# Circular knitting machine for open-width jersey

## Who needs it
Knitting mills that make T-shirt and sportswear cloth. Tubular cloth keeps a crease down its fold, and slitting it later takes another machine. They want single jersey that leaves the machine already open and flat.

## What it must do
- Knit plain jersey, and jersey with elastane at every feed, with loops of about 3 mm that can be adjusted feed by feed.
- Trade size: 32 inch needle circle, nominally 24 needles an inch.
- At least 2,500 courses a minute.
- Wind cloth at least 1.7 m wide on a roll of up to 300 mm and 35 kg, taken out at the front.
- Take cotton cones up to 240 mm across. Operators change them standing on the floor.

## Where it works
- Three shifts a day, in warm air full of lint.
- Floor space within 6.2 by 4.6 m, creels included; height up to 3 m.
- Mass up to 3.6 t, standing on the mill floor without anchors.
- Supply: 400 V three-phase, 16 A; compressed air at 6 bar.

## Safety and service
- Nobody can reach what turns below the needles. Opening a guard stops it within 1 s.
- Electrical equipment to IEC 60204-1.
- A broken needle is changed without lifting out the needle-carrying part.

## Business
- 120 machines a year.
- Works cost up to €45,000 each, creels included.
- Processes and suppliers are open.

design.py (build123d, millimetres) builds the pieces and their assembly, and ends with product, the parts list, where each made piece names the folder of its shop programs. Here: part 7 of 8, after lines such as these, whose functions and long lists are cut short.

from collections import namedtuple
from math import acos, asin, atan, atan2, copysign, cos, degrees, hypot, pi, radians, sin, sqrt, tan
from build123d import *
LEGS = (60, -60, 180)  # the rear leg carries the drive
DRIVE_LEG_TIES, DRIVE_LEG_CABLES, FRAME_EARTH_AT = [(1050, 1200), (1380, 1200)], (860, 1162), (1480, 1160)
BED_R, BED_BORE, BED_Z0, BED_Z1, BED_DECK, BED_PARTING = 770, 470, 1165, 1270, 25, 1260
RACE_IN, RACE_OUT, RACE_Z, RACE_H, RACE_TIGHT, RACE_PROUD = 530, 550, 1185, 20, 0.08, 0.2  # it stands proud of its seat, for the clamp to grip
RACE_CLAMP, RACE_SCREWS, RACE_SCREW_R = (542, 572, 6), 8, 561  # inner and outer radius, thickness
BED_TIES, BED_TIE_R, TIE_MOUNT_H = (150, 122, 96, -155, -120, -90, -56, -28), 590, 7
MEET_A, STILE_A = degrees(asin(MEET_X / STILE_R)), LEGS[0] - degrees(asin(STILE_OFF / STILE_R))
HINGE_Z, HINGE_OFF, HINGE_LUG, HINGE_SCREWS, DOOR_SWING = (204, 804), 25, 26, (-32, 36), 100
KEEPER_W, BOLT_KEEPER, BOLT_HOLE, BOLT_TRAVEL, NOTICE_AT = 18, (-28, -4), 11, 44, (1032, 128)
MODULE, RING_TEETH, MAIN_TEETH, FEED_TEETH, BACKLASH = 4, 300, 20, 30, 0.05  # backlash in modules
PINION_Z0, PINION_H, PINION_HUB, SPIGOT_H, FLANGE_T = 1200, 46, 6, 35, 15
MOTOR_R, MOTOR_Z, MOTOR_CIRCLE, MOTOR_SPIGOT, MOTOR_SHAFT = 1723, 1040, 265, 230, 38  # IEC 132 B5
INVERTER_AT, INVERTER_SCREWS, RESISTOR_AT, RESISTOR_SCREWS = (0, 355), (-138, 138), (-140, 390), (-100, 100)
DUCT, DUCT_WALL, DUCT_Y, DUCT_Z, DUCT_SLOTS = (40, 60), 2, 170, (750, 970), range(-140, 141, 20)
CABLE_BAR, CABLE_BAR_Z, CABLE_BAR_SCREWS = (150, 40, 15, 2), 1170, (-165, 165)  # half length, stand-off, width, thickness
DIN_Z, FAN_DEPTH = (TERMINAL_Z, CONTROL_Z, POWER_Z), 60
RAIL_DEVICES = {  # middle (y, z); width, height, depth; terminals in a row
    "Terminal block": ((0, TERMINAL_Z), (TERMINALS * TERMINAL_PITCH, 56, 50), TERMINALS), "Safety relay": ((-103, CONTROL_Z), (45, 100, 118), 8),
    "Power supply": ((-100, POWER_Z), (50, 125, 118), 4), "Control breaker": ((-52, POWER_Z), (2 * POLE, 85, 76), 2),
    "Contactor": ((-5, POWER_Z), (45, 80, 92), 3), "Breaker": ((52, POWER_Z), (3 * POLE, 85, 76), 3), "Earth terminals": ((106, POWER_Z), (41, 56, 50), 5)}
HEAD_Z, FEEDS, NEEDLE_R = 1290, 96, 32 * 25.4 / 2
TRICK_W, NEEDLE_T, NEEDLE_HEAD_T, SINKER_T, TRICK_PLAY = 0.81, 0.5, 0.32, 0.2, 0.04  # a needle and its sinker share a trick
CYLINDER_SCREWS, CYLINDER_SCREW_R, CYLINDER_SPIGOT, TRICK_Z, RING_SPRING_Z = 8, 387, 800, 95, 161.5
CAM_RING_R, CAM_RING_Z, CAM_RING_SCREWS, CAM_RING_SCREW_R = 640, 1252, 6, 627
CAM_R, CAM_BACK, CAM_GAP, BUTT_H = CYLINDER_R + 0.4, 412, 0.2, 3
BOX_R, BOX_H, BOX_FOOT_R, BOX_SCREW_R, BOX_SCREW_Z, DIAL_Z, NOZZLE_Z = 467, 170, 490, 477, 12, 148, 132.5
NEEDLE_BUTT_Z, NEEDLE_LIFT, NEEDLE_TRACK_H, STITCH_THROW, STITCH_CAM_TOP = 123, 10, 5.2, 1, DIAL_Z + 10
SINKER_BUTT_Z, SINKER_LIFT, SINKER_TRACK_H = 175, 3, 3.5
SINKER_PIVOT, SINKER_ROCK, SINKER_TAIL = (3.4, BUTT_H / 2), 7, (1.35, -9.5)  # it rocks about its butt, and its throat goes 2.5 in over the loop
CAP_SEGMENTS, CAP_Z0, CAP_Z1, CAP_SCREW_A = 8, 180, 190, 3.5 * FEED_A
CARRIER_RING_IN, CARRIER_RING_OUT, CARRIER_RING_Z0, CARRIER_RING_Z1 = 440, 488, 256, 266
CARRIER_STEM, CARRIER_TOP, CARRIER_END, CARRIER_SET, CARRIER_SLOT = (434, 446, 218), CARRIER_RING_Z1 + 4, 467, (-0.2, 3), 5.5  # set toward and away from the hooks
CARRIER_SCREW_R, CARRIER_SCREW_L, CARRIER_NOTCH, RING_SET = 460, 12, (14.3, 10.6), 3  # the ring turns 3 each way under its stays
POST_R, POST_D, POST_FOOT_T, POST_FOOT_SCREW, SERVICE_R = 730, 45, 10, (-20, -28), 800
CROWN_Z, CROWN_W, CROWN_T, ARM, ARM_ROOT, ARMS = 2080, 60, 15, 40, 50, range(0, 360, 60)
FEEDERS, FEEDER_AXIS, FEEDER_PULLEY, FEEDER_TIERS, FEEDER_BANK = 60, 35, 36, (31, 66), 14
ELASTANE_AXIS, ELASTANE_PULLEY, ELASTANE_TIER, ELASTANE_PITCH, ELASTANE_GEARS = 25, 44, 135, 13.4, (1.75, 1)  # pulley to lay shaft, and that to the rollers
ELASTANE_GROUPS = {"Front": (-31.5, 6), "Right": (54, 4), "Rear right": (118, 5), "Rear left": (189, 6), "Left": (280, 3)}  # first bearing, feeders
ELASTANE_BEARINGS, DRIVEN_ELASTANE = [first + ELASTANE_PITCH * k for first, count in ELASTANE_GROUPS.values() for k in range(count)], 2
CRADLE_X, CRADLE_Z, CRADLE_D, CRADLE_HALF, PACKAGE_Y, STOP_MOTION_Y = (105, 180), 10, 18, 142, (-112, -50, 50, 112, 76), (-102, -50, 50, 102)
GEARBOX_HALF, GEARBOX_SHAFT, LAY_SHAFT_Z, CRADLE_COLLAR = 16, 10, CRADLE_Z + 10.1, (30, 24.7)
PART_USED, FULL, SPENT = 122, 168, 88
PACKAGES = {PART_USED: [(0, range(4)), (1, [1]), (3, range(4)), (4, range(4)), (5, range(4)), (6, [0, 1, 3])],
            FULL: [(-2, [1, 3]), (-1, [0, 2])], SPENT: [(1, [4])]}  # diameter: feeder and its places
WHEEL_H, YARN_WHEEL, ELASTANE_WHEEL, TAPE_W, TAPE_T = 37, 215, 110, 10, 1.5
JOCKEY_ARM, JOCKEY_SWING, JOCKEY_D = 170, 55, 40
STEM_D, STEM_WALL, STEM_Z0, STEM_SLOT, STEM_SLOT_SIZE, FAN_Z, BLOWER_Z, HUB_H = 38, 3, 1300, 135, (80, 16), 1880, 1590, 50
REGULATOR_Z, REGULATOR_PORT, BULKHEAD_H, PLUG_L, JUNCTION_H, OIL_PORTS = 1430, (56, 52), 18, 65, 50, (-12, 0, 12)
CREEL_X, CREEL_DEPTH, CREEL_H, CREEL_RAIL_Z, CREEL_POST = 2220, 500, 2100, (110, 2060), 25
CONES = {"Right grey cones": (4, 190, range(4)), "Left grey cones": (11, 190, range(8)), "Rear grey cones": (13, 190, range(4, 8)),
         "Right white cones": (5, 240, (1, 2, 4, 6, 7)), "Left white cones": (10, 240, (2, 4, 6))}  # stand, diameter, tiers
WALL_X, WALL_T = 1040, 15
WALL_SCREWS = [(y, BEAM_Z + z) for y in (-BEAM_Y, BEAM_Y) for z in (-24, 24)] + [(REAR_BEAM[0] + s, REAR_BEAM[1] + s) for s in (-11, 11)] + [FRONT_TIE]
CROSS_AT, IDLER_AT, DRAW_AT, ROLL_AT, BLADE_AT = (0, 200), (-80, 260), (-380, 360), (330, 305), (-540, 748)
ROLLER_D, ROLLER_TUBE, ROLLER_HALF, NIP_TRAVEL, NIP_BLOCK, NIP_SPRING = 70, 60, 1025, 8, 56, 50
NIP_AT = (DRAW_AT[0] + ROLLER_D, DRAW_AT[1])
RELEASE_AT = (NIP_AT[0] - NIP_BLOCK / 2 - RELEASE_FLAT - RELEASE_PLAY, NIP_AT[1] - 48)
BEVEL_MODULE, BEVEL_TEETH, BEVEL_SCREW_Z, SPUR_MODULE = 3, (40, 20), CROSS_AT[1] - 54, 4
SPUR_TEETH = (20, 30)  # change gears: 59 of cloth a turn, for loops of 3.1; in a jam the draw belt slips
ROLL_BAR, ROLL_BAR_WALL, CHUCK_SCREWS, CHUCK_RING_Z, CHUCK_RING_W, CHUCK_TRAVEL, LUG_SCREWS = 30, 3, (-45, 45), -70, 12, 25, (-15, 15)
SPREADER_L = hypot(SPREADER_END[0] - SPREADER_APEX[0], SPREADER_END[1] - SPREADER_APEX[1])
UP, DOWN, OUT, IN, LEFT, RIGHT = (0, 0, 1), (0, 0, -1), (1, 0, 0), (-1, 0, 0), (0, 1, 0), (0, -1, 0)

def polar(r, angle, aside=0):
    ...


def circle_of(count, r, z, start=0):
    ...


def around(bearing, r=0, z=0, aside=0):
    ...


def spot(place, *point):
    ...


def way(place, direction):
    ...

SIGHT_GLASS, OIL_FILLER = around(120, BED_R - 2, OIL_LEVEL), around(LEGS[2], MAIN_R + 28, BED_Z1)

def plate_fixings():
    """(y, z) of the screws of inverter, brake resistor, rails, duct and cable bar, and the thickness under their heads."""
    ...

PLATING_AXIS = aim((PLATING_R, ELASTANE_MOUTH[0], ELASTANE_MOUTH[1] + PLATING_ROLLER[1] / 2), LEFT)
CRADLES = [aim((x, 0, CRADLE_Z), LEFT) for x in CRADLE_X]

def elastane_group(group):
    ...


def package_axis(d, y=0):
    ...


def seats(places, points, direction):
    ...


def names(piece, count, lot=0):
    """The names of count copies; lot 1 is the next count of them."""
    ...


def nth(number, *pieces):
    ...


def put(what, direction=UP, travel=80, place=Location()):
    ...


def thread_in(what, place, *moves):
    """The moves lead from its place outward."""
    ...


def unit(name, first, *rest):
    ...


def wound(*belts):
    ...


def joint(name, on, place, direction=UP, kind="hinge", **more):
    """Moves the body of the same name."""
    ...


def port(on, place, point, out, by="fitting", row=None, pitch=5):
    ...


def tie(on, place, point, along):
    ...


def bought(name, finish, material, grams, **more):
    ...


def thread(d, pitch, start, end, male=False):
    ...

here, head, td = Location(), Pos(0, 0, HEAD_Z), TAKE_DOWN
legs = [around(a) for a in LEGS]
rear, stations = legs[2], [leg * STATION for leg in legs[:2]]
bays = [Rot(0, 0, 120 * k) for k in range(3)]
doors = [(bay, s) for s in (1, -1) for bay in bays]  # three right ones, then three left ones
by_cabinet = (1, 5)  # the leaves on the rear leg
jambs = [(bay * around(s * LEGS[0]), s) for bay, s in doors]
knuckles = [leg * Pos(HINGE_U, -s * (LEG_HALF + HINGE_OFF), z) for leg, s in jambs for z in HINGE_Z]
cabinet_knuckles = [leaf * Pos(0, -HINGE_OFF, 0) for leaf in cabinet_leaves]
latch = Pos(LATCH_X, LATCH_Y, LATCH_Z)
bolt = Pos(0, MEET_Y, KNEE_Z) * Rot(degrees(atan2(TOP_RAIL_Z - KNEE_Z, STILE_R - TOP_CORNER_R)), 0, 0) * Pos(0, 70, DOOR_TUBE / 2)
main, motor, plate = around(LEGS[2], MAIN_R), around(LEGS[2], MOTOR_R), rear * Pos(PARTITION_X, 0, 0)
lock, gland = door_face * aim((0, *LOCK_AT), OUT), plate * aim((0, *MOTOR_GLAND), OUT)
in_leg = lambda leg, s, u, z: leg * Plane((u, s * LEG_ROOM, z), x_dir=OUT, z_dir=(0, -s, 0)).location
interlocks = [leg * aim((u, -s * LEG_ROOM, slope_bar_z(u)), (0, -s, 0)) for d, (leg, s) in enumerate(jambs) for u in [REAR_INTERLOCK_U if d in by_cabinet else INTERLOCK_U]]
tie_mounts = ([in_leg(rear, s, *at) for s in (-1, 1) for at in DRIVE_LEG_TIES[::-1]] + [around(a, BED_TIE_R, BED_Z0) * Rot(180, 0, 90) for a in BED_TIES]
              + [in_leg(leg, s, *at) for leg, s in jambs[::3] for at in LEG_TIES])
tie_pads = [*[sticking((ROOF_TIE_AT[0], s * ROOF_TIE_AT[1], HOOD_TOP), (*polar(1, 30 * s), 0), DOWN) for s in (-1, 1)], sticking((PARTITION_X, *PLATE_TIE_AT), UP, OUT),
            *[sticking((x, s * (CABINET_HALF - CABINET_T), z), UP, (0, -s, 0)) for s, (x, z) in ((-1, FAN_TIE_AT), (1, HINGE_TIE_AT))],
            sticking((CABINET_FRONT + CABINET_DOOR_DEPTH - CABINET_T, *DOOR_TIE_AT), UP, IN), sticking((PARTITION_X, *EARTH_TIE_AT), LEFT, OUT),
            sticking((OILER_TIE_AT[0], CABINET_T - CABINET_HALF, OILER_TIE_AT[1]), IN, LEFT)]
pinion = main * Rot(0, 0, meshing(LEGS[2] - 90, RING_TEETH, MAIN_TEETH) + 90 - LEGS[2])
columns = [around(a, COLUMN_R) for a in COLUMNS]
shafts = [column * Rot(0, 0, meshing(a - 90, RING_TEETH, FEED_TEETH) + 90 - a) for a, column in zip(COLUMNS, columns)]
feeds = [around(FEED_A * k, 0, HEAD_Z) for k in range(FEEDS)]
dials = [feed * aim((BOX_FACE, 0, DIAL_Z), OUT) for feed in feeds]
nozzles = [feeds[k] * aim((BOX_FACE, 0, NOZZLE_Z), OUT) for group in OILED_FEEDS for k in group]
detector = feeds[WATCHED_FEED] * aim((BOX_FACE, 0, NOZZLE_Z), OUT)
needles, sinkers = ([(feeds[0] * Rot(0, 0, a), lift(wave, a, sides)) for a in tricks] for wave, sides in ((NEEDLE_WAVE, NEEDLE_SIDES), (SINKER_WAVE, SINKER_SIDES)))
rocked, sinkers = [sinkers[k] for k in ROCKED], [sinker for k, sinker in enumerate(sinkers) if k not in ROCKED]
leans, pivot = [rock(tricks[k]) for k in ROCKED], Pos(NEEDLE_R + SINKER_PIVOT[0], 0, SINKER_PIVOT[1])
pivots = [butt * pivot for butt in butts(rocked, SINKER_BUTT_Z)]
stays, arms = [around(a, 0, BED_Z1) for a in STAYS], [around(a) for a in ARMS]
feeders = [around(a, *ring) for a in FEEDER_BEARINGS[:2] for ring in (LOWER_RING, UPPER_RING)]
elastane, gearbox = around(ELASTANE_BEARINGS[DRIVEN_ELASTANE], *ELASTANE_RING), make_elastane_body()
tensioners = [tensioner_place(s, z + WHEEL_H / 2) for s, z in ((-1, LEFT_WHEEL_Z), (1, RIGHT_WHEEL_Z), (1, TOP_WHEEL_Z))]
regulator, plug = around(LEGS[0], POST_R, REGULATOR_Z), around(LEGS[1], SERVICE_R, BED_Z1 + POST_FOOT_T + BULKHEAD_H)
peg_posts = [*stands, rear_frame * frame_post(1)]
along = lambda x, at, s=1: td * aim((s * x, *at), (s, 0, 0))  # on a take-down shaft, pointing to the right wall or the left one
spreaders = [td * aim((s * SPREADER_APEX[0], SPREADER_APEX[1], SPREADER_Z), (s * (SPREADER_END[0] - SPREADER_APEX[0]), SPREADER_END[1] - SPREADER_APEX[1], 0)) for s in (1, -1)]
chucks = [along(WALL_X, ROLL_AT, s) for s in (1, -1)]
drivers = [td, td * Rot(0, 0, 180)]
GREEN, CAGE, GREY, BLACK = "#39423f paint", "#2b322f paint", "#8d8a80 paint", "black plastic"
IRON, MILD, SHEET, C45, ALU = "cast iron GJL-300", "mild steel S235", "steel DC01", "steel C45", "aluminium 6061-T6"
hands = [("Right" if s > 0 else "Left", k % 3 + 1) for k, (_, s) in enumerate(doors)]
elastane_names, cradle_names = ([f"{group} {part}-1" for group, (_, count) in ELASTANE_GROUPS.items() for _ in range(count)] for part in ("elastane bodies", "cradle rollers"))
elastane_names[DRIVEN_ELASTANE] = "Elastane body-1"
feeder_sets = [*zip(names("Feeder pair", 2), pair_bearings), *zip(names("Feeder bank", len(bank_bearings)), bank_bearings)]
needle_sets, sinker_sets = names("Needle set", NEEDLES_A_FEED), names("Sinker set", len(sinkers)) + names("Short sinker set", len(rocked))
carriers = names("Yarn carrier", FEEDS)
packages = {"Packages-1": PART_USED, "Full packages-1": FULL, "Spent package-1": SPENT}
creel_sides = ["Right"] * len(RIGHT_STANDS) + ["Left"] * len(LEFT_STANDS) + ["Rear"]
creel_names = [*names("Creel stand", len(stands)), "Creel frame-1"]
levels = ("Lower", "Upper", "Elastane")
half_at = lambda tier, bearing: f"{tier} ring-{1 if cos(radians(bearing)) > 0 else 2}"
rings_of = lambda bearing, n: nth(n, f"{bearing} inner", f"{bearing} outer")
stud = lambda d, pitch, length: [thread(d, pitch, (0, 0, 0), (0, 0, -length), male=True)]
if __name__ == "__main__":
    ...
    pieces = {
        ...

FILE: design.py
        "Short sinker set": bought(f"{FEEDS - 1} rocking sinkers 48 x {SINKER_T} with spring leg", "steel", "spring steel", 15),
        "Sinker": bought(f"rocking sinker 48 x {SINKER_T} with spring leg", "steel", "spring steel", 0.16),
        "Carrier screws": bought(f"{FEEDS - 1} cap screws ISO 4762, M5 by {CARRIER_SCREW_L}", "blackened steel", C45, 280,
                                 threads=[thread(5, 0.8, (x, y, z), (x, y, z - CARRIER_SCREW_L), male=True) for x, y, z in circle_of(FEEDS, CARRIER_SCREW_R, CARRIER_TOP)[1:]]),
        "Carrier eyelet": bought("ceramic yarn eyelet 5 x 2.5", "#e6c9c4 paint", "alumina", 0.4),
        "Carrier eyelets": bought(f"{FEEDS - 1} ceramic yarn eyelets 5 x 2.5", "#e6c9c4 paint", "alumina", 40),
        "Plating fork": bought("elastane guide roller 15 on a ball bearing, in a fork with stud 4", "nickel", C45, 2),
        "Plating roller": bought("elastane guide roller 15 on a ball bearing, in a fork with stud 4", "white plastic", "alumina", 2),
        "Plating forks": bought(f"{FEEDS - 1} elastane guide rollers 15 on ball bearings, in forks with stud 4", "nickel", C45, 190),
        "Plating rollers": bought(f"{FEEDS - 1} elastane guide rollers 15 on ball bearings, in forks with stud 4", "white plastic", "alumina", 190),
        "Ring spring": bought("garter spring 3 x 815, needle retaining clip", "steel", "spring steel", 45),
        "Oil nozzle": bought("oil nozzle M5 for hose 4", "brass", "brass C360", 7, threads=stud(5, 0.8, 6)),
        "Needle detector": bought("optical needle butt sensor M5, 24 V", "nickel", "brass C360", 15, threads=stud(5, 0.8, 6)),
        "Dial brake": bought("rubber strip 4 x 20, 2.7 m", "black rubber", "rubber NBR", 260),
        "Oil distributor": bought("three-way oil distributor M10", "#a5a53c plastic", "PA6", 25, threads=stud(10, 1.5, 14)),
        "Quality wheel": bought("variable pulley 240, bore 25 keyed", "aluminium", ALU, 1900),
        "Elastane wheel": bought("variable pulley 135, bore 25 keyed", "aluminium", ALU, 750),
        "Tensioner arm": bought("feeder belt tensioner with post clamp 45", "aluminium", ALU, 320),
        "Tensioner roller": bought("feeder belt tensioner with post clamp 45", BLACK, "acetal (POM)", 110),
        "Main belt": bought("timing belt 50 AT10 / 2500, steel cords", "black rubber", "rubber PU", 790),
        "Lower feeder belt": bought("feeder belt 10 wide, 7.5 m, spliced on the machine", "#a4b84a plastic", "TPU", 130),
        "Upper feeder belt": bought("feeder belt 10 wide, 9.3 m, spliced on the machine", "#a9b060 plastic", "TPU", 160),
        "Elastane belt": bought("feeder belt 10 wide, 10.2 m, spliced on the machine", BLACK, "TPU", 175),
        "Draw belt": bought("link V-belt SPZ, 1280 long, tensioned by its links", "black rubber", "rubber", 90),
        "Blade belt": bought("link V-belt SPZ, 1690 long, tensioned by its links", "black rubber", "rubber", 118),
        "Winder belt": bought("link V-belt SPZ, 1720 long, tensioned by its links", "black rubber", "rubber", 120),
        "Air union": bought("bulkhead union M20, push-in 8", "brass", "brass C360", 55, threads=stud(20, 1.5, POST_FOOT_T)),
        "Feeder socket": bought("panel socket M23, 12 pole", "nickel", "zinc", 60, threads=stud(20, 1.5, POST_FOOT_T) + [thread(23, 1, (0, 0, 6), (0, 0, BULKHEAD_H), male=True)]),
        "Feeder plug": bought("moulded cable plug M23, 12 pole", "#2f7a45 plastic", "TPU", 60, threads=[thread(23, 1, (0, 0, -10), (0, 0, 0))]),
        "Air regulator": bought("air regulator G1/4, 0 to 6 bar, with post clip 45", "aluminium", ALU, 520),
        "Junction box": bought("junction box with 12 terminals", "grey plastic", "PC", 160),
        **{f"{tier} ring cable": bought(f"self-adhesive flat contact cable 4 x 2.5 mm2, {metres} m", BLACK, "PVC", round(130 * metres))
           for tier, metres in (("Lower", 6.1), ("Upper", 7.5), ("Elastane", 8.6))},
        **{name: bought(f"{count} positive yarn feeders with stop motions 24 V and ring clip, complete", BLACK, "PA6-GF30", 280 * count)
           for name, count in (("Feeder pair", 2), ("Feeder bank", 2 * FEEDER_BANK))},
        "Feeder body": bought("positive yarn feeder with stop motions 24 V and ring clip", BLACK, "PA6-GF30", 160),
        "Feeder wheel": bought("positive yarn feeder with stop motions 24 V and ring clip", BLACK, "PA6-GF30", 120),
        **{name: bought("elastane roller feeder with gearbox, for four packages, with ring clip", *kind) for name, *kind in (
            ("Elastane body", "#a9adb0 paint", ALU, 1100), ("Elastane pulley", BLACK, "PA6-GF30", 110), ("Lay shaft", "steel", C45, 105), ("Cradle roller", "#55575c paint", ALU, 180))},
        **{f"{group} {name}": bought(f"{count} elastane roller feeders for four packages, each with ring clip, {group.lower()} group", finish, ALU, grams * count)
           for group in ELASTANE_GROUPS for count in [len(elastane_group(group))] for name, finish, grams in (("elastane bodies", "#a9adb0 paint", 1100), ("cradle rollers", "#55575c paint", 575))},
        "Stop lamps": bought(f"{FEEDS} clip-on elastane stop motions with lamps 24 V 1 W", "#c21f2c plastic", "PC", 18 * FEEDS),
        "Fan hub": bought("rotary lint fan unit with gear motor, slip ring and stem clamp, 24 V 90 W", "#8a7a5c paint", ALU, 1600),
        "Fan carrier": bought("rotary lint fan unit with gear motor, slip ring and stem clamp, 24 V 90 W", "#4d2a26 paint", ALU, 2600),
        "Blower hub": bought("rotary air blower with gear motor and stem clamp, 24 V 6 W", "#b9a79a paint", ALU, 600),
        "Blower arm": bought("rotary air blower with gear motor and stem clamp, 24 V 6 W", "aluminium", ALU, 260),
        "Cloth lamp": bought("LED cloth lamp 24 V 12 W with stem clamp", "white plastic", "PC", 280),
        "Creel stand": bought("side creel stand, 8 tiers, with a clamp for each rail and comb clips for 8 tubes", "#5c5f5c paint", MILD, 7600),
        "Creel frame": bought("side creel frame, 8 tiers with reserve pegs, with a clamp for each rail and comb clips for 8 tubes", "#5c5f5c paint", MILD, 12400),
        "Right yarn tubes": bought("48 aluminium yarn tubes 8 x 1, right, with elbows", "#c9bd98 paint", ALU, 10000),
        "Left yarn tubes": bought("48 aluminium yarn tubes 8 x 1, left, with elbows", "#c9bd98 paint", ALU, 9600),
        "Chuck housing": bought("flanged safety chuck with detent, for square bar 30", CAGE, IRON, 900),
        "Chuck head": bought("flanged safety chuck with detent, for square bar 30", "steel", C45, 950),
        "Chuck ring": bought("flanged safety chuck with detent, for square bar 30", "blackened steel", C45, 330),
        "Slip clutch": bought("friction torque limiter 5 to 25 N m with pulley SPZ 63", "steel", C45, 1100, threads=[thread(6, 1, (10, 0, 15), (20, 0, 15))]),
        "Spreader axle": bought("idler roller 50 x 1160 on a flatted axle 20", "steel", C45, 3100),
        "Spreader roller": bought("idler roller 50 x 1160 on a flatted axle 20", "stainless steel", "stainless steel 304", 2200),
        "Packages": bought("20 elastane packages, part used", "white plastic", "TPU", 20 * 260, prop=True, inside="#6e5a55 paint"),
        "Running packages": bought("2 elastane packages, part used", "white plastic", "TPU", 2 * 260, prop=True, inside="#6e5a55 paint"),
        "Full packages": bought("4 elastane packages, full", "white plastic", "TPU", 4 * 600, prop=True, inside="#6e5a55 paint"),
        "Spent package": bought("elastane package, run down to its core", "#3fa58c plastic", "card", 50, prop=True, inside="#8a6f5c paint"),
        **{name: bought(f"{len(tiers)} cones of cotton yarn for stand {k + 1}", "#45464c paint" if "grey" in name else "white paint", "fabric", len(tiers) * d ** 2 // 24, prop=True)
           for name, (k, d, tiers) in CONES.items()},
        "Cloth": bought("knitted jersey, from the needles to the rollers", "#7a4030 paint", "fabric", 450, prop=True),
        "Cloth roll": bought("roll of knitted jersey", "#6b4038 paint", "fabric", 12000, prop=True),
    }

    bodies = {
        "frame": ["Base-1"],

        "cylinder": [*nth(1, "Ring gear", "Main race inner", "Cylinder seat", "Needle cylinder", "Pivot bearing outer", "Pivot plate", "Shaft hanger", "Rear beam", "Drive wall",
                          "Winder wall", "Wheel stud", "Draw belt", "Blade belt", "Winder belt", "Rod mast", "Rod plate", "Blade block", "Blade hood", "Gear guard", "Winder guard", "Cloth"),
                     *nth(1, "Stretcher keel", "Stretcher hoop", "Ledger knife", "Front tie", "Ring spring"), *nth(4, "End washer", "End screw"),
                     *[copy for piece, count in (
                         ("Cylinder screw", CYLINDER_SCREWS), ("Ledger screw", 2), ("Pivot screw", 4), ("Shaft hanger screw", 2), ("Cross beam", 2), ("Wall screw", 2 * len(WALL_SCREWS)),
                         ("Roller bearing outer", 4), ("Nip spring", 2), ("Chuck housing", 2), ("Chuck screw", 4), ("Spreader axle", 2), ("Spreader lug", 2), ("Spreader screw", 8),
                         ("Flattening rod", 2), ("Carrier rod", 2), ("Rod screw", 4), ("Mast screw", 6), ("Blade block screw", 2), ("Blade bearing outer", 2), ("Driving arm", 2), ("Arm flange", 4),
                         ("Arm screw", 8), ("Guard screw", 7)) for copy in names(piece, count)]],
        **{f"needles {k + 1}": [c] for k, c in enumerate(needle_sets)},
        **{f"sinkers {k + 1}": [c] for k, c in enumerate(sinker_sets)},
        **{f"sinker {k + 1}": [c] for k, c in enumerate(names("Sinker", len(rocked)))},
        "carrier": nth(1, "Yarn carrier", "Carrier eyelet", "Plating fork"), "plating roller": ["Plating roller-1"],
        "stitch dial": ["Stitch dial-1"], "stitch cam": ["Stitch cam-1"],
        "pinion shaft": [*nth(1, "Pinion shaft", "Bearing spacer", "Pulley key", "Main pulley", "End washer", "End screw"), *names("Pinion bearing inner", 2)],
        "motor": [*nth(1, "Motor shaft", "Pulley collar", "Motor pulley", "Turning cap", "Cap pin", "Motor end screw")],
        "left feed shaft": [*nth(1, "Left feed shaft", "Feed pinion", "Shaft circlip"), *names("Feed bearing inner", 2), *names("Feed key", 2), *names("Quality wheel", 2),
                            *nth(2, "End washer", "End screw")],
        "right feed shaft": [*nth(1, "Right feed shaft", "Wheel spacer", "Elastane wheel"), *nth(2, "Feed pinion", "Shaft circlip"), *names("Feed bearing inner", 2, 1), *names("Feed key", 5)[2:],
                             *names("Quality wheel", 2, 1), *nth(3, "End washer", "End screw")],
        **{f"feeder wheel {n}": [f"Feeder wheel-{n}"] for n in (1, 2, 3, 4)},
        **{f"tensioner {n}": [f"Tensioner roller-{n}"] for n in (1, 2, 3)},
        "elastane pulley": ["Elastane pulley-1"], "lay shaft": ["Lay shaft-1"], **{f"cradle roller {n}": [f"Cradle roller-{n}"] for n in (1, 2)}, "packages": ["Running packages-1"],
        "fans": ["Fan carrier-1"], "blower": ["Blower arm-1"],
        "cross shaft": [*nth(1, "Cross shaft", "Bevel pinion", "Change pinion"), "Set screw-2", "Set screw-3", *names("Roller bearing inner", 2)],
        "change wheel": nth(1, "Change wheel", "Backstop", "Cutter pulley"),
        "draw roller": [*nth(1, "Roller tube", "Roller cover", "Draw pulley", "Roller pulley"), *names("Draw journal", 2), "Set screw-4", "Set screw-5", *names("Roller bearing inner", 2, 1)],
        "release": ["Release shaft-1"], "nip": [*names("Nip block", 2), *names("Roller bearing outer", 2, 2)],
        "nip roller": [*nth(2, "Roller tube", "Roller cover"), *names("Nip journal", 2), *names("Roller bearing inner", 2, 2)],
        "blade": [*nth(1, "Blade shaft", "Blade", "Blade screw", "Blade pulley"), "Set screw-6", *names("Blade bearing inner", 2)],
        "winder": [*nth(1, "Roll bar", "Slip clutch", "Cloth roll"), *names("Chuck head", 2), "Set screw-7"],
        **{f"chuck ring {n}": [f"Chuck ring-{n}"] for n in (1, 2)},
        **{f"spreader {n}": [f"Spreader roller-{n}"] for n in (1, 2)},
        **{f"{hand.lower()} door": [*nth(1, f"{hand} hinge stile", f"{hand} meeting stile", f"{hand} lattice", f"{hand} slope panel", f"{hand} shelf", *fittings), *names("Door rail", 2, d),
                                    *nth(d + 1, "Kick panel", "Door gusset", "Door brace"), *names(f"{hand} hinge knuckle", 2), f"Notice plate-{n}"]
           for hand, d, n, fittings in (("Right", 0, 1, ("Latch plate", "Latch screw", "Bolt barrel")), ("Left", 3, 2, ("Latch keeper", "Bolt keeper")))},
        "latch": ["Latch lever-1"], "bolt": ["Door bolt-1"],
        "cabinet door": [*nth(1, "Cabinet door", "Lock body", "Control panel"), "Panel nut-5", *names("Right hinge knuckle", 2, 3), *names("Panel screw", 2), *nth(2, "Earth stud", "Earth nut"), "Tie pad-6"],
        "cabinet lock": nth(1, "Lock spindle", "Lock tongue", "Tongue screw"),
    }

    def door_welds(d, hand, n):
        meeting, hinged, lattice, slope, shelf = nth(n, f"{hand} meeting stile", f"{hand} hinge stile", f"{hand} lattice", f"{hand} slope panel", f"{hand} shelf")
        kick, gusset, brace = nth(d + 1, "Kick panel", "Door gusset", "Door brace")
        low, waist = names("Door rail", 2, d)
        return [(meeting, hinged), (low, meeting), (low, hinged), (waist, meeting), (waist, hinged), (lattice, low), (lattice, waist), (kick, low), (kick, hinged), (shelf, waist),
                (slope, shelf), (slope, meeting), (gusset, hinged), (gusset, shelf), (brace, gusset), *[(k, hinged) for k in names(f"{hand} hinge knuckle", 2, n - 1)]]

    # The main race's outer ring is clamped; those in the pinion flanges and the take-down's walls slide into place, and are set with retaining compound.
    bearing_seats = [("Main race", 1, "Ring gear-1"), ("Pivot bearing", 1, "King pin-1", "Pivot plate-1"),
                     *[("Pinion bearing", n, "Pinion shaft-1", "Bearing cartridge-1") for n in (1, 2)],
                     ("Feed bearing", 1, "Left feed shaft-1"), ("Feed bearing", 2, "Left feed shaft-1", "Left column-1"),
                     ("Feed bearing", 3, "Right feed shaft-1"), ("Feed bearing", 4, "Right feed shaft-1", "Right column-1"),
                     ("Roller bearing", 1, "Cross shaft-1", "Shaft hanger-1"), ("Roller bearing", 2, "Cross shaft-1"),
                     ("Roller bearing", 3, "Draw journal-1"), ("Roller bearing", 4, "Draw journal-2"),
                     ("Roller bearing", 5, "Nip journal-1", "Nip block-1"), ("Roller bearing", 6, "Nip journal-2", "Nip block-2"),
                     ("Blade bearing", 1, "Blade shaft-1", "Blade block-1"), ("Blade bearing", 2, "Blade shaft-1")]
    # Screws on what turns, and on the take-down, are set with medium threadlocker.
    joined = {
        "weld": [*[pair for d, (hand, n) in enumerate(hands) for pair in door_welds(d, hand, n)],  # MAG, stitched on sheet
                 ("Notice plate-1", "Right slope panel-1"), ("Notice plate-2", "Left slope panel-1"),
                 *[(c, "Right meeting stile-1") for c in nth(1, "Latch plate", "Bolt barrel")], *[(c, "Left meeting stile-1") for c in nth(1, "Latch keeper", "Bolt keeper")],
                 ("Motor shelf-1", "Motor back plate-1"), ("Tension lug-1", "Motor shelf-1"), *[(g, c) for g in names("Motor gusset", 2) for c in nth(1, "Motor shelf", "Motor back plate")],
                 *[(c, wall) for c in ("Cabinet partition-1", *names("Cabinet lid", 2)) for wall in nth(1, "Cabinet shell", "Cabinet side")],
                 *[(c, "Cabinet shell-1") for c in ("Cabinet side-1", *names("Hatch strip", 2), *names("Right hinge leaf", 2, 3))], *[(c, "Cabinet partition-1") for c in names("Plate rail", 2)],
                 *[(c, "Cabinet door-1") for c in names("Right hinge knuckle", 2, 3)],
                 ("Left column-1", "Column foot-1"), ("Right column-1", "Column foot-2"), ("Centre stem-1", "Crown hub-1"),
                 *[(arm, c) for arm in names("Crown arm", 6) for c in nth(1, "Crown ring", "Crown hub")],
                 *[names(f"{tier} ring", 2) for tier in (*levels, "Tube")], *[(c, half_at(tier, a)) for tier in levels for c, a in zip(names(f"{tier} hanger", 6), ARMS)],
                 *[(c, "Guide ring-1") for c in names("Lower hanger", 6)], *[nth(n, "Rear creel rail", "Left creel rail") for n in (1, 2)],
                 *[(c, f"{side} creel rail-3") for k, side in enumerate(("Right", "Left")) for c in names("Outrigger", 2, k)],
                 *[(c, "Roller tube-1") for c in names("Draw journal", 2)], *[(c, "Roller tube-2") for c in names("Nip journal", 2)],
                 *[(c, f"Driving arm-{k + 1}") for k in (0, 1) for c in names("Arm flange", 2, k)], nth(1, "Stretcher hoop", "Stretcher keel"),
                 nth(1, "Stretcher keel", "Rod plate")],  # TIG on stainless, with 309L filler to the plate
        "press": [*[pair for bearing, n, *mates in bearing_seats for pair in zip(rings_of(bearing, n), mates)], ("Backstop-1", "Change wheel-1"),
                  nth(1, "Cutter pulley", "Change wheel"), nth(1, "Rocking ring pin", "Rocking ring"),
                  nth(1, "Shaft seal", "Bearing cartridge"), nth(1, "Cap pin", "Motor pulley"), nth(1, "Stem cap", "Centre stem"), *[(c, "Bed-1") for c in names("Column dowel", 4)],
                  *zip(names("Earth stud", 2), nth(1, "Cabinet shell", "Cabinet door"))],
        "snap": [*zip(names("Shaft circlip", 2), nth(1, "Left feed shaft", "Right feed shaft")), *zip(names("Column circlip", 2), nth(1, "Left column", "Right column")),
                 nth(1, "Filter fan", "Cabinet side"), nth(1, "Outlet filter", "Cabinet shell"), *[(c, "Cabinet partition-1") for c in names("Grommet", 2)]],
        "glue": [*[nth(n, "Roller cover", "Roller tube") for n in (1, 2)], *[nth(1, f"{tier} ring cable", f"{tier} ring") for tier in levels], nth(1, "Door seal", "Cabinet shell"),
                 *zip(names("Feed bearing outer", 4)[::2], names("Pinion flange", 2)), ("Roller bearing outer-4", "Winder wall-1"),
                 *[(c, "Drive wall-1") for c in ("Roller bearing outer-2", "Roller bearing outer-3", "Blade bearing outer-2")],
                 *[nth(1, part, "Yarn carrier") for part in ("Carrier eyelet", "Plating fork")], *[(parts, c) for parts in nth(1, "Carrier eyelets", "Plating forks") for c in carriers[1:]],
                 *zip(names("Tie pad", 8), 2 * ["Cabinet lid-2"] + nth(1, "Mounting plate", "Cabinet side", "Cabinet shell", "Cabinet door", "Mounting plate", "Cabinet side"))],
        "clamp": [*zip(names("Feeder body", 4), 2 * nth(1, "Lower ring", "Upper ring")), *sorted({(c, half_at("Elastane", a)) for c, a in zip(elastane_names, ELASTANE_BEARINGS)}),
                  *[(c, half_at(tier, a)) for c, a in feeder_sets for tier in levels[:2]],
                  *[("Stop lamps-1", c) for c in sorted(set(elastane_names))], *zip(names("Tensioner arm", 3), ("Post-2", "Post-1", "Post extension-1")), ("Air regulator-1", "Post-1"),
                  *[(c, "Centre stem-1") for c in nth(1, "Fan hub", "Blower hub", "Cloth lamp")],
                  nth(1, "Ring spring", "Needle cylinder"),  # a garter spring, stretched round it
                  *[(f"{name}-1", f"DIN rail-{DIN_Z.index(z) + 1}") for name, ((_, z), *_) in RAIL_DEVICES.items()], ("Board carrier-1", "DIN rail-2"),
                  *[(c, f"{hand} meeting stile-{k + 2}") for k in (0, 1) for c in names("Guard clip", 2, k) for hand in ("Right", "Left")],
                  *[(stand, rail) for stand, side in zip(creel_names, creel_sides) for rail in names(f"{side} creel rail", 2)],
                  *[(f"{creel_sides[k]} yarn tubes-1", creel_names[k]) for k in (0, 5, 6, 11)], nth(1, "Left yarn tubes", "Creel frame")],
        "rests": [*sorted({(c, cradle_names[k]) for c, d in packages.items() for k, _ in PACKAGES[d]}), *[(f"{name}-1", creel_names[k]) for name, (k, *_) in CONES.items()],
                  ("Cloth-1", "Needle cylinder-1"), ("Cloth roll-1", "Roll bar-1")],  # the cloth hangs on the needles, and is wound on the bar
    }

    unlatched = {"latch": 90, "bolt": BOLT_TRAVEL}
    # The packages roll on the cradle rollers, at a third of the yarn's speed.
    knitting = lambda turn: {"cylinder": turn, "packages": -turn * RING_TEETH / FEED_TEETH * ELASTANE_WHEEL / ELASTANE_PULLEY * ELASTANE_GEARS[0] * CRADLE_D / PART_USED}
    joints = [
        joint("cylinder", "frame", Pos(0, 0, RACE_Z + RACE_H / 2), DOWN),  # clockwise from above; the take-down turns with it
        *[joint(f"needles {k + 1}", "cylinder", place * Pos(NEEDLE_R, 0, DIAL_Z), kind="slide", range=[-z, NEEDLE_LIFT - z + 0.1]) for k, (place, z) in enumerate(needles)],
        *[joint(f"sinkers {k + 1}", "cylinder", place * Pos(NEEDLE_R, 0, CAP_Z0), kind="slide", range=[-z, SINKER_LIFT - z + 0.1]) for k, (place, z) in enumerate(sinkers + rocked)],
        *[joint(f"sinker {k + 1}", "cylinder", place, kind="turn-slide", about=way(place, RIGHT), range={"slide": [-z, SINKER_LIFT - z + 0.1], "turn": [-lean, SINKER_ROCK - lean]})
          for k, (place, (_, z), lean) in enumerate(zip(pivots, rocked, leans))],
        joint("carrier", "frame", feeds[0] * Pos(CARRIER_RING_IN + 3, 0, CARRIER_RING_Z1), OUT, "slide", range=CARRIER_SET, holds_by=nth(1, "Carrier screw", "Yarn carrier")),
        joint("plating roller", "carrier", feeds[0] * PLATING_AXIS),
        # The dial has no stop: its range is that of its ticks
        joint("stitch dial", "frame", dials[0], kind="screw", pitch=1, range=[-85, 85], holds_by=nth(1, "Stitch dial", "Dial brake")),
        joint("stitch cam", "frame", feeds[0] * Pos(CAM_BACK + 3, 0, DIAL_Z), kind="slide", range=[-STITCH_THROW, STITCH_THROW]),
        joint("pinion shaft", "frame", main * Pos(0, 0, BED_Z0)),
        joint("motor", "frame", motor * Pos(0, 0, MOTOR_Z)),
        *[joint(f"{side} feed shaft", "frame", column * Pos(0, 0, PINION_Z0)) for side, column in zip(("left", "right"), columns)],
        *[joint(f"feeder wheel {k + 1}", "frame", feeders[k] * Pos(FEEDER_AXIS, 0, 0)) for k in range(4)],
        *[joint(f"tensioner {k + 1}", "frame", tensioners[k] * Pos(JOCKEY_ARM, 0, 0)) for k in range(3)],
        joint("elastane pulley", "frame", elastane * Pos(ELASTANE_AXIS, 0, ELASTANE_TIER)),
        joint("lay shaft", "frame", elastane * Pos(CRADLE_X[0], 0, LAY_SHAFT_Z), OUT),
        *[joint(f"cradle roller {k + 1}", "frame", elastane * cradle) for k, cradle in enumerate(CRADLES)],
        joint("packages", "frame", elastane * package_axis(PART_USED, sum(PACKAGE_Y[2:4]) / 2), lifts_off=True),
        joint("fans", "frame", Pos(0, 0, FAN_Z + 26)),
        joint("blower", "frame", Pos(0, 0, BLOWER_Z + 26)),
        *[joint(name, "cylinder", along(WALL_X, at)) for name, at in (("cross shaft", CROSS_AT), ("change wheel", IDLER_AT), ("draw roller", DRAW_AT), ("blade", BLADE_AT), ("winder", ROLL_AT))],
        joint("nip", "cylinder", td * Pos(0, *NIP_AT), LEFT, "slide", range=[0, NIP_TRAVEL]),
        joint("nip roller", "nip", along(WALL_X, NIP_AT)),
        joint("release", "cylinder", along(WALL_X + WALL_T / 2, RELEASE_AT), holds_by=nth(1, "Release shaft", "Nip block")),
        *[joint(f"chuck ring {k + 1}", "winder", chuck * Pos(0, 0, CHUCK_RING_Z + CHUCK_RING_W / 2), kind="slide", range=[0, CHUCK_TRAVEL],
                holds_by=nth(k + 1, "Chuck head", "Chuck ring")) for k, chuck in enumerate(chucks)],
        *[joint(f"spreader {k + 1}", "cylinder", spreaders[k] * Pos(0, 0, SPREADER_L / 2)) for k in (0, 1)],
        joint("right door", "frame", knuckles[0], range=[0, DOOR_SWING], after=unlatched, holds_by="hand"),
        joint("left door", "frame", knuckles[6], DOWN, range=[0, DOOR_SWING], after=unlatched, holds_by="hand"),
        joint("latch", "right door", latch * Pos(0, -12, 0), RIGHT, range=[0, 90], holds_by="hand"),  # let go, it falls shut
        joint("bolt", "right door", bolt * Pos(60, 0, 9), OUT, "slide", range=[0, BOLT_TRAVEL]),
        joint("cabinet door", "frame", cabinet_knuckles[0], range=[0, DOOR_SWING], after={"cabinet lock": 90}, holds_by="hand"),
        joint("cabinet lock", "cabinet door", lock, holds_by=nth(1, "Lock body", "Lock spindle")),  # its stops at 0 and 90 lie inside the lock
    ]

    belted = lambda follows, drive, wheel, driver, belt, **more: {"follows": follows, "drive": drive, "between": [wheel, driver], "belt": belt, **more}
    couples = [
        {"follows": "pinion shaft", "drive": "cylinder", "ratio": RING_TEETH / MAIN_TEETH, "between": ["Pinion shaft-1", "Ring gear-1"]},
        belted("motor", "pinion shaft", "Motor pulley-1", "Main pulley-1", "Main belt-1"),
        *[{"follows": f"{side} feed shaft", "drive": "cylinder", "ratio": RING_TEETH / FEED_TEETH, "between": [f"Feed pinion-{n}", "Ring gear-1"]} for n, side in ((1, "left"), (2, "right"))],
        *[belted(f"feeder wheel {n}", f"{side} feed shaft", f"Feeder wheel-{n}", f"Quality wheel-{wheel}", belt, crossed=True) for n, side, wheel, belt in (
            (1, "left", 1, "Lower feeder belt-1"), (2, "right", 3, "Upper feeder belt-1"), (3, "left", 2, "Lower feeder belt-2"), (4, "right", 4, "Upper feeder belt-2"))],
        belted("elastane pulley", "right feed shaft", "Elastane pulley-1", "Elastane wheel-1", "Elastane belt-1", crossed=True),
        {"follows": "lay shaft", "drive": "elastane pulley", "ratio": -ELASTANE_GEARS[0], "between": nth(1, "Lay shaft", "Elastane pulley"), "unit": True},
        *[{"follows": f"cradle roller {n}", "drive": "lay shaft", "ratio": ELASTANE_GEARS[1], "between": [f"Cradle roller-{n}", "Lay shaft-1"], "unit": True} for n in (1, 2)],
        belted("tensioner 1", "left feed shaft", "Tensioner roller-1", "Quality wheel-1", "Lower feeder belt-1"),
        belted("tensioner 2", "right feed shaft", "Tensioner roller-2", "Quality wheel-3", "Upper feeder belt-1"),
        belted("tensioner 3", "right feed shaft", "Tensioner roller-3", "Elastane wheel-1", "Elastane belt-1"),
        {"follows": "cross shaft", "drive": "cylinder", "ratio": BEVEL_TEETH[0] / BEVEL_TEETH[1], "between": ["Bevel pinion-1", "Bevel wheel-1"], "planet": True},
        {"follows": "change wheel", "drive": "cross shaft", "ratio": -SPUR_TEETH[0] / SPUR_TEETH[1], "between": ["Change wheel-1", "Change pinion-1"]},
        belted("draw roller", "change wheel", "Draw pulley-1", "Change wheel-1", "Draw belt-1"),
        belted("blade", "change wheel", "Blade pulley-1", "Cutter pulley-1", "Blade belt-1"),
        belted("winder", "draw roller", "Slip clutch-1", "Roller pulley-1", "Winder belt-1"),  # the bar lags its pulley as the clutch slips
        {"follows": "nip roller", "drive": "draw roller", "between": ["Roller cover-2", "Roller cover-1"], "friction": True},
    ]

    def door_steps(d, hand, n):
        (bay, s), (leg, _) = doors[d], jambs[d]
        middle = bay * around(s * STILE_A / 2)
        fittings = {0: ["Latch plate-1"], 3: ["Latch keeper-1"]}.get(d)
        return [unit(f"door {d + 1}", f"{hand} hinge stile-{n}",
                     put(names("Door rail", 2, d), (0, -s, 0), 40, leg), put(f"{hand} meeting stile-{n}", (-s, 0.1, 0), 40, bay),
                     put([f"{hand} lattice-{n}", f"Kick panel-{d + 1}"], OUT, 40, middle), put(f"{hand} slope panel-{n}", DOWN, 40),
                     put(f"{hand} shelf-{n}", (-1, 0, -1), 40, middle), put(f"Door gusset-{d + 1}", (0, s, 0), 30, leg), put(f"Door brace-{d + 1}", (0.5, -s, 0.2), 30, leg),
                     put(names(f"{hand} hinge leaf", 2, n - 1) + names(f"{hand} hinge knuckle", 2, n - 1), OUT, 30, leg),
                     *([put(fittings, RIGHT, 20), put(f"Notice plate-{d // 3 + 1}", UP, 10)] if fittings else [])),
                put(f"@door {d + 1}", (0, -s, 0), 400, leg) if d in by_cabinet else put(f"@door {d + 1}", RIGHT, 400, bay), put(names("Hinge screw", 4, d), (0, -s, 0), 30, leg)]

    def leg_steps(k, leg):
        return [unit(f"leg {k + 1}", ("Leg-1", "Leg-2", "Drive leg-1")[k], put(f"Levelling foot-{k + 1}", DOWN)), put(f"@leg {k + 1}", OUT, 100, leg),
                put(names("Base screw", 2, k), OUT, 60, leg)]

    def cover_steps(k, leg):
        return [unit(f"hood {k + 1}", f"Leg hood-{k + 1}", put(f"Button plate-{k + 1}", UP, 20, stations[k]), put(nth(k + 1, "Emergency stop", "Inch button"), UP, 40, stations[k]),
                     put(names("Panel nut", 2, k), DOWN, 35, stations[k])),
                put(f"Leg cover-{k + 1}", OUT, 60, leg), put(f"@hood {k + 1}", UP, 240),
                *[put(names("Hood screw", 2, 2 * k + j) + names("Cover screw", 2, 2 * k + j), side, 30, leg) for j, side in enumerate((LEFT, RIGHT))]]

    def column_steps(k, side):
        keys = names("Feed key", 5)[2 * k:2 + 3 * k]
        return [unit(f"{side} column", f"Column foot-{k + 1}", put(f"{side} column-1"), put(rings_of("Feed bearing", 2 * k + 2)), put(f"Column circlip-{k + 1}")),
                put(f"@{side} column"), put(names("Column screw", 2, k) + names("Column dowel", 2, k)),
                unit(f"{side} shaft", f"{side} feed shaft-1", put(keys[0], OUT, 20, shafts[k]), put(f"Feed pinion-{k + 1}", DOWN),
                     put(rings_of("Feed bearing", 2 * k + 1), DOWN), put(f"Shaft circlip-{k + 1}", DOWN, 10)), put(f"@{side} shaft", DOWN, 1025 if k else 820),
                unit(f"{side} flange", f"Pinion flange-{k + 1}", put(f"Flange O-ring-{k + 1}", UP, 40)), put(f"@{side} flange", DOWN), put(names("Flange screw", 3, k + 1), DOWN, 200),
                put(keys[1:], OUT, 20, shafts[k]), *[put(wheel, UP, 220) for wheel in names("Quality wheel", 2, k)]]

    take_down = unit(
        "take-down", "Pivot plate-1", put(rings_of("Pivot bearing", 1), DOWN), put("Shaft hanger-1", DOWN), put(names("Shaft hanger screw", 2)),
        put(rings_of("Roller bearing", 1), OUT, 30, td), unit("cross shaft", "Cross shaft-1", put(rings_of("Roller bearing", 2), OUT, 100, td)),
        put("@cross shaft", OUT, 100, td), put("Bevel pinion-1", IN, 50, td), put("Set screw-2", UP, 12),
        put(names("Cross beam", 2), DOWN), put(names("Pivot screw", 4)),
        *[unit(f"nip block {n}", f"Nip block-{n}", put(rings_of("Roller bearing", 4 + n), back, 30, td)) for n, back in ((1, IN), (2, OUT))],
        *[unit(f"{kind} roller", f"Roller tube-{n}", put(f"{kind} journal-1", OUT, 50, td), put(f"{kind} journal-2", IN, 50, td), put(f"Roller cover-{n}", OUT, 2200, td),
               put(right, OUT, 100, td), put(left, IN, 100, td))
          for n, kind, right, left in ((1, "Draw", rings_of("Roller bearing", 3), rings_of("Roller bearing", 4)), (2, "Nip", "@nip block 1", "@nip block 2"))],
        put("Winder wall-1", IN, 40, td), put(nth(1, "Rear beam", "Front tie"), OUT, 40, td), put(names("Wall screw", len(WALL_SCREWS), 1), IN, 50, td),
        put("Release shaft-1", OUT, 40, td), put("@Draw roller", OUT, 100, td), put("@Nip roller", OUT, 40, td),
        *[put(nth(n, "Spreader axle", "Spreader roller")) for n in (1, 2)], put(names("Spreader screw", 4, 1)[::2], UP, 40),
        unit("slitter", "Rod mast-1", put(names("Flattening rod", 2) + names("Carrier rod", 2), RIGHT, 30, td), put(names("Mast screw", 4), LEFT, 40, td),
             unit("stretcher", "Stretcher keel-1", put("Stretcher hoop-1"), put("Rod plate-1", RIGHT, 30, td)), put("@stretcher", RIGHT, 400, td),
             put(names("Rod screw", 4), RIGHT, 40, td),
             unit("blade block", "Blade block-1", put(rings_of("Blade bearing", 1), OUT, 20, td),
                  unit("blade shaft", "Blade shaft-1", put(rings_of("Blade bearing", 2), OUT, 100, td)), put("@blade shaft", OUT, 70, td)),
             put("@blade block", OUT, 40, td), put("Blade hood-1"), put(names("Blade block screw", 2), RIGHT, 40, td),
             thread_in("Blade-1", td, (-10, 0, 0), (0, 100, 0), (-200, 0, 60)), put("Blade screw-1", IN, 20, td),
             put("Ledger knife-1", IN, 20, td), put(names("Ledger screw", 2), IN, 20, td)),
        put("@slitter"), put(names("Mast screw", 2, 2), LEFT, 40, td),
        put("Drive wall-1", OUT, 120, td), put(names("Wall screw", len(WALL_SCREWS)), OUT, 50, td),
        *[step for k, out, back, pulley in ((0, OUT, IN, "Draw pulley-1"), (1, IN, OUT, "Roller pulley-1")) for step in (
            put(f"Nip spring-{k + 1}", out, 30, td), put(nth(k + 1, "Chuck housing", "Chuck head", "Chuck ring"), back, 80, td), put(names("Chuck screw", 2, k), back, 28, td),
            put(f"Spreader lug-{k + 1}", back, 20, td), put(names("Spreader screw", 2, k), out, 40, td), put(pulley, out, 80, td))],
        put(names("Spreader screw", 4, 1)[1::2], UP, 40), put("Wheel stud-1", OUT, 30, td), unit("change wheel", "Change wheel-1", put("Backstop-1", IN, 50, td), put("Cutter pulley-1", OUT, 40, td)),
        *[put(c, OUT, 80, td) for c in ("Change pinion-1", "@change wheel", "End washer-4", "End screw-4", "Blade pulley-1")], put("Slip clutch-1", IN, 80, td),
        put(names("Set screw", 7)[2:], UP, 12), *wound("Draw belt-1", "Blade belt-1", "Winder belt-1"),
        put("Gear guard-1", OUT, 80, td), put(names("Guard screw", 3), OUT, 80, td), put("Winder guard-1", IN, 80, td), put(names("Guard screw", 7)[3:], IN, 80, td),
        {**thread_in("Roll bar-1", td, (0, 0, 70), (0, 600, 0)), "aside": {f"Chuck ring-{k + 1}": way(chuck, (0, 0, CHUCK_TRAVEL)) for k, chuck in enumerate(chucks)}})

    order = [
        unit("base", "Base-1", put(names("Levelling foot", 3, 1), DOWN)), {"put": ["@base"]},
        *[step for k, leg in enumerate(legs) for step in leg_steps(k, leg)],
        put("Bed-1", UP, 160), *[put(names("Leg screw", 4, k), OUT, 70, leg) for k, leg in enumerate(legs)],
        unit("ring gear", "Ring gear-1", put("Race clamp-1", DOWN), put(rings_of("Main race", 1), DOWN)), put("@ring gear", UP, 100), put(names("Race screw", RACE_SCREWS)),
        put([*nth(1, "Drain plug", "Turn counter"), *names("Tie mount", 4 + len(BED_TIES))[4:]], DOWN), put("Filler plug-1"), put("Sight glass-1", OUT, 30, SIGHT_GLASS),
        *[{"put": [c], "path": [way(place, (0, 0, 35)), (0, 0, 300)]} for c, place in (
            *[(f"Tie mount-{k + 1}", mount) for k, mount in enumerate(tie_mounts) if not 4 <= k < 4 + len(BED_TIES)], ("Earth screw-1", in_leg(rear, 1, *FRAME_EARTH_AT)),
            *zip(names("Door interlock", len(doors)), seats(interlocks, [(0, 0, 0)], DOWN)))],
        unit("pinion", "Bearing cartridge-1", put(rings_of("Pinion bearing", 1)), put(nth(1, "Shaft seal", "Cartridge O-ring")), put("Pinion shaft-1", UP, 160),
             *[put(c, DOWN, 130) for c in ("Bearing spacer-1", rings_of("Pinion bearing", 2))]),
        put("@pinion", DOWN, 130), put(names("Flange screw", 3), DOWN, 200), put("Pulley key-1", OUT, 20, pinion), *[put(c, DOWN) for c in nth(1, "Main pulley", "End washer", "End screw")],
        put("Cam ring-1"), put(names("Cam ring screw", CAM_RING_SCREWS)), *column_steps(0, "Left"), *column_steps(1, "Right"),
        *[put(c, UP, 130) for c in ("Wheel spacer-1", "End washer-2", "End screw-2")],

        unit("cabinet", "Cabinet shell-1", put(names("Hatch strip", 2), RIGHT, 600, rear),
             unit("partition", "Cabinet partition-1", put(names("Plate rail", 2), IN, 20, rear)), put("@partition", RIGHT, 600, rear),
             put("Cabinet side-1", RIGHT, 80, rear), put("Cabinet lid-1", DOWN), put("Cabinet lid-2"), put(["Earth stud-1", "Outlet filter-1"], LEFT, 40, rear),
             put(names("Grommet", 2), OUT, 20, rear), put("Door seal-1", OUT, 20, rear),
             *[{"put": [f"Tie pad-{k + 1}"], "path": [way(tie_pads[k], (0, 0, 110)), way(rear, (600, 0, 0))]} for k in (0, 1, 3, 4)],
             thread_in("Tie pad-8", rear, (0, 110, 0), (0, 0, -60), (600, 0, 0))),
        put("@cabinet", OUT, 60, rear), *[thread_in(names("Cabinet screw", 4)[k::2], rear, (40, 0, 0), (0, 0, rise), (600, 0, 0)) for k, rise in enumerate((100, -100))],
        put(nth(1, "Oiler", "Air unit"), RIGHT, 80, rear), *[thread_in(f"Side screw-{n}", rear, (0, 120, 0), (600, 0, 0)) for n in range(3, 7)],
        unit("motor", "Motor shelf-1", put("Motor back plate-1", DOWN), put(names("Motor gusset", 2), DOWN, 260), put("Tension lug-1")), put("@motor", OUT, 620, rear),
        put(names("Bracket screw", 4), OUT, 620, rear), thread_in(nth(1, "Motor case", "Motor shaft"), rear, (0, 0, -330), (0, -20, 0), (600, 0, 0)),
        thread_in("Tension bar-1", rear, (0, 0, 30), (500, 0, 0)), thread_in(names("Motor screw", 2) + names("Tension bar screw", 2), rear, (0, 0, 85), (600, 0, 0)), put("Tension screw-1", OUT, 320, rear),
        *[thread_in(f"Motor nut-{k + 1}", rear, (0, 0, -27), (*polar(16, 45 + 90 * k), 0), (0, 0, -450), (600, 0, 0)) for k in range(4)],
        *[thread_in(c, rear, (0, 0, rise), (0, 400, 0)) for c, rise in (("Pulley collar-1", 82), ("Motor pulley-1", 59), ("Cap pin-1", 15), ("Turning cap-1", 15), ("Motor end screw-1", 42))],
        *wound("Main belt-1"),
        unit("plate", "Mounting plate-1", put("Motor gland-1", OUT, 30, rear), put("Gland nut-1", IN, 30, rear),
             unit("board", "Board carrier-1", put("Stop-motion board-1", OUT, 30, rear), put(names("Board screw", 4), OUT, 30, rear)),
             *[put(c, OUT, 250, rear) for c in ([*nth(1, "Inverter", "Brake resistor", "Wiring duct", "Cable bar"), *names("DIN rail", 3), "Tie pad-3", "Tie pad-7"], names("Device screw", len(plate_fixings())),
                                                nth(1, *RAIL_DEVICES), "@board")]),
        put("@plate", OUT, 250, rear), put(names("Plate screw", 4), OUT, 250, rear),
        put("Main switch-1", LEFT, 30, rear), thread_in([*names("Side screw", 2), "Earth nut-1"], rear, (0, -80, 0), (600, 0, 0)), put("Filter fan-1", RIGHT, 80, rear),
        put("Service hatch-1", LEFT, 30, rear), put(names("Hatch screw", 4), LEFT, 30, rear),
        unit("cabinet door", "Cabinet door-1", put(names("Right hinge leaf", 2, 3) + names("Right hinge knuckle", 2, 3), LEFT, 30, rear),
             put([*nth(1, "Lock body", "Lock spindle", "Control panel"), "Earth stud-2"], OUT, 60, rear),
             *[put(c, IN, 40, rear) for c in ("Panel nut-5", "Lock tongue-1", "Tongue screw-1", [*names("Panel screw", 2), "Earth nut-2", "Tie pad-6"])]),
        thread_in("@cabinet door", rear, (0, 16, 0), (60, 0, 0)),
        *[put(f"Door buffer-{d + 1}", (0, -s, 0), 50, leg) for d, (leg, s) in enumerate(jambs)],
        *cover_steps(0, legs[0]), *cover_steps(1, legs[1]),
        put("Belt cover-1", UP, 240), put(names("Cover screw", 2, 4), LEFT, 30, rear), put(names("Cover screw", 2, 5), RIGHT, 30, rear),
        *[put(c, RIGHT, 40) for c in ("Switch box-1", names("Switch box screw", 2), nth(1, "Start button", "Stop button"))],

        put("Cylinder seat-1"), put("Needle cylinder-1"), put(names("Cylinder screw", CYLINDER_SCREWS), DOWN, 280),
        put(needle_sets, UP, 120), *wound("Ring spring-1"),
        *[step for k, feed in enumerate(feeds) for step in (
            unit(f"feed {k + 1}", f"Cam box-{k + 1}", put(nth(k + 1, "Stitch cam", "Raising cam"), DOWN, BOX_H), put(f"Stitch dial-{k + 1}", OUT, 60, feed)),
            put(f"@feed {k + 1}", OUT, 90, feed))],
        put(names("Cam box screw", FEEDS), UP, 40), put("Dial brake-1"), put("Needle detector-1", UP, 60, detector),
        unit("rocking ring", "Rocking ring-1", put("Rocking ring pin-1", UP, 20)), put("@rocking ring", UP, 60), *[put(c, UP, 40) for c in names("Sinker cam", CAP_SEGMENTS)], put(sinker_sets, UP, 60),
        *[{**put(f"Sinker-{k + 1}", UP, 60), "turn": {"at": spot(place), "axis": way(place, LEFT), "angle": lean}} for k, (place, lean) in enumerate(zip(pivots, leans))],
        *[put(c, UP, 40) for c in names("Sinker cap", CAP_SEGMENTS)],
        put(names("Sinker cap screw", 2 * CAP_SEGMENTS), UP, 40),
        unit("carriers", "Carrier ring-1", *[put(c, IN, 40, feed) for c, feed in zip(carriers, feeds)], put(nth(1, "Carrier screw", "Carrier screws", "Carrier eyelet", "Carrier eyelets"), UP, 20),
             put(nth(1, "Plating fork", "Plating roller"), DOWN, 30), put(nth(1, "Plating forks", "Plating rollers"), DOWN, 30), put(names("Ring stay", 6)), put(names("Stay screw", 6, 2))),
        put("@carriers", UP, 240), *[thread_in(names("Stay screw", 2, k), stay, (0, 0, 60), (300, 0, 0)) for k, stay in enumerate(stays)], put(names("Oil distributor", 2), UP, 40),
        *[put(f"Oil nozzle-{k + 1}", UP, 20, nozzle) for k, nozzle in enumerate(nozzles)],

        put("King pin-1"), put(names("King pin screw", 3)), put("Bevel wheel-1", UP, 140), put("Set screw-1", OUT, 14, td), take_down, thread_in("@take-down", td, (0, 0, 130), (-2800, 0, 0)),
        *[step for k, arm in enumerate(drivers) for step in (
            unit(f"arm {k + 1}", f"Driving arm-{k + 1}", put(f"Arm flange-{2 * k + 1}"), put(f"Arm flange-{2 * k + 2}", OUT, 20, arm)),
            thread_in(f"@arm {k + 1}", arm, (-12, 0, -12), (0, 0, -90), (0, -660 if k else 660, 0), (2000, 0, 0)),
            thread_in(names("Arm screw", 2, k), arm, (0, 0, -40), (-300, 0, 0), (0, 0, 600)), thread_in(names("Arm screw", 2, k + 2), arm, (-40, 0, 0), (0, 0, 700)))],

        put(names("Post foot", 3)), put(names("Post foot screw", 3)), put(names("Post", 3)), put(nth(1, "Air union", "Feeder socket")), put("Air regulator-1", OUT, 40, regulator),
        *[put(nth(n, "Tensioner arm", "Tensioner roller"), UP, 220) for n in (1, 2)],

        unit("crown", "Crown ring-1", put(names("Crown arm", 6)), put("Crown hub-1", DOWN), put("Centre stem-1", DOWN, 480),
             *[unit(f"{tier} ring", f"{tier} ring-1", put(f"{tier} ring-2", LEFT), put(names(f"{tier} hanger", 6)), *more)
               for tier, more in (("Lower", [put("Guide ring-1", DOWN)]), ("Upper", []), ("Elastane", []))],
             *[put(f"@{tier} ring", DOWN) for tier in levels], put(names("Hanger screw", 12)),
             put("Tube ring-1"), put("Tube ring-2"), put(names("Stanchion", 4) + names("Tube ring screw", 2)), put("Junction box-1", DOWN), put(names("Junction screw", 2), DOWN),
             put(nth(1, "Fan hub", "Fan carrier"), DOWN, 660), put(nth(1, "Blower hub", "Blower arm"), DOWN, 360), put("Cloth lamp-1", DOWN), put("Stem cap-1"),
             *wound(*[f"{tier} ring cable-1" for tier in levels]),
             put([*nth(1, "Elastane body", "Elastane pulley", "Lay shaft"), *names("Cradle roller", 2)], OUT, 30, elastane),
             *[put(nth(1, f"{group} elastane bodies", f"{group} cradle rollers"), OUT, 30, around(first + ELASTANE_PITCH * (count - 1) / 2)) for group, (first, count) in ELASTANE_GROUPS.items()],
             put("Stop lamps-1", DOWN, 30)),
        put("@crown", UP, 1100), put(["Post extension-1", *names("Crown screw", 2)], UP, 100), put(nth(3, "Tensioner arm", "Tensioner roller"), UP, 60),
        *[put(c) for c in ("Elastane wheel-1", "End washer-3", "End screw-3", "Feeder plug-1")],
        *[put(nth(k + 1, "Feeder body", "Feeder wheel"), OUT, 30, feeder) for k, feeder in enumerate(feeders)],
        *[put(c, OUT, 30, around(a)) for c, a in feeder_sets],
        *wound(*names("Lower feeder belt", 2), *names("Upper feeder belt", 2), "Elastane belt-1"),

        *[step for d in (*by_cabinet, 4, 2, 0, 3) for step in door_steps(d, *hands[d])],
        *[put(names("Guard clip", 2, k), RIGHT, 30, bays[k + 1]) for k in (0, 1)], put("Bolt keeper-1"), put(nth(1, "Bolt barrel", "Door bolt"), OUT, 50),
        {"put": ["Latch lever-1"], "turn": {"at": spot(latch), "axis": RIGHT, "angle": 80}, "from": RIGHT, "travel": 30}, put("Latch screw-1", RIGHT, 30),

        put(creel_names, UP, 40), put(names("Right creel rail", 2), LEFT, 2400), put(names("Left creel rail", 2), LEFT, 3200), put(names("Rear creel rail", 2), OUT, 280),
        *[step for k, side in enumerate(("Right", "Left")) for step in (
            unit(f"{side} rack", f"{side} creel rail-3", put(names("Outrigger", 2, k), DOWN)), put(f"@{side} rack"), put(names("Outrigger screw", 2, k)), put(f"{side} yarn tubes-1", UP, CREEL_H))],
        *[put(f"{name}-1", OUT, 170, peg_posts[k]) for name, (k, *_) in CONES.items()], put([*packages, "Running packages-1"], UP, 60), {"put": ["Cloth-1"], "in_place": "threaded"}, *wound("Cloth roll-1"),
    ]

    left_post, right_post, blower = around(LEGS[1], POST_R), around(LEGS[0], POST_R), Pos(0, 0, BLOWER_Z)
    bulkhead_top, wired_after, (low_duct, high_duct) = (SERVICE_R - POST_R, 0, BED_Z1 + POST_FOOT_T + BULKHEAD_H), "Side screw-6", DUCT_Z
    phases = lambda prefix, amps: [(f"{prefix}L{n}", "black", amps) for n in (1, 2, 3)]
    earth = ("PE", "green-yellow", 0)
    sensor_nets = lambda net, amps=0.02: ((net, "black", 0.02), ("+24V", "brown", amps), ("0V", "blue", amps))
    contact_nets = lambda *nets: [(net, colour, 0.05) for net, colour in zip(nets, ("white", "brown", "green", "yellow"))]
    crown_nets = (earth, ("0V", "blue", 6.5), ("+24V", "brown", 2), ("FANS", "red", 3.8), ("BLOWER", "violet", 0.3), ("LAMP", "black", 0.5),
                  ("LOWER STOP", "white", 0.1), ("UPPER STOP", "grey", 0.1), ("ELASTANE STOP", "pink", 0.1), ("NEEDLE", "yellow", 0.1))
    stem_leads = (("fans", "FANS", 3.8), ("blower", "BLOWER", 0.3), ("lamp", "LAMP", 0.5))
    on_mount = lambda n, bundle: tie(f"Tie mount-{n}", tie_mounts[n - 1], (0, 0, TIE_MOUNT_H + bundle / 2), OUT)
    on_pad = lambda n, bundle: tie(f"Tie pad-{n}", tie_pads[n - 1], (0, 0, TIE_MOUNT_H + bundle / 2), OUT)
    on_bar = lambda y, bundle: tie("Cable bar-1", plate, (CABLE_BAR[1] + CABLE_BAR[3] + bundle / 2, y, CABLE_BAR_Z), (0, copysign(1, y), 0))
    on_inverter = lambda x, y, row, pitch=10: port("Inverter-1", plate * Pos(0, *INVERTER_AT), (x, y, 128 * row), (0, 0, row), "ferrule", LEFT, pitch)
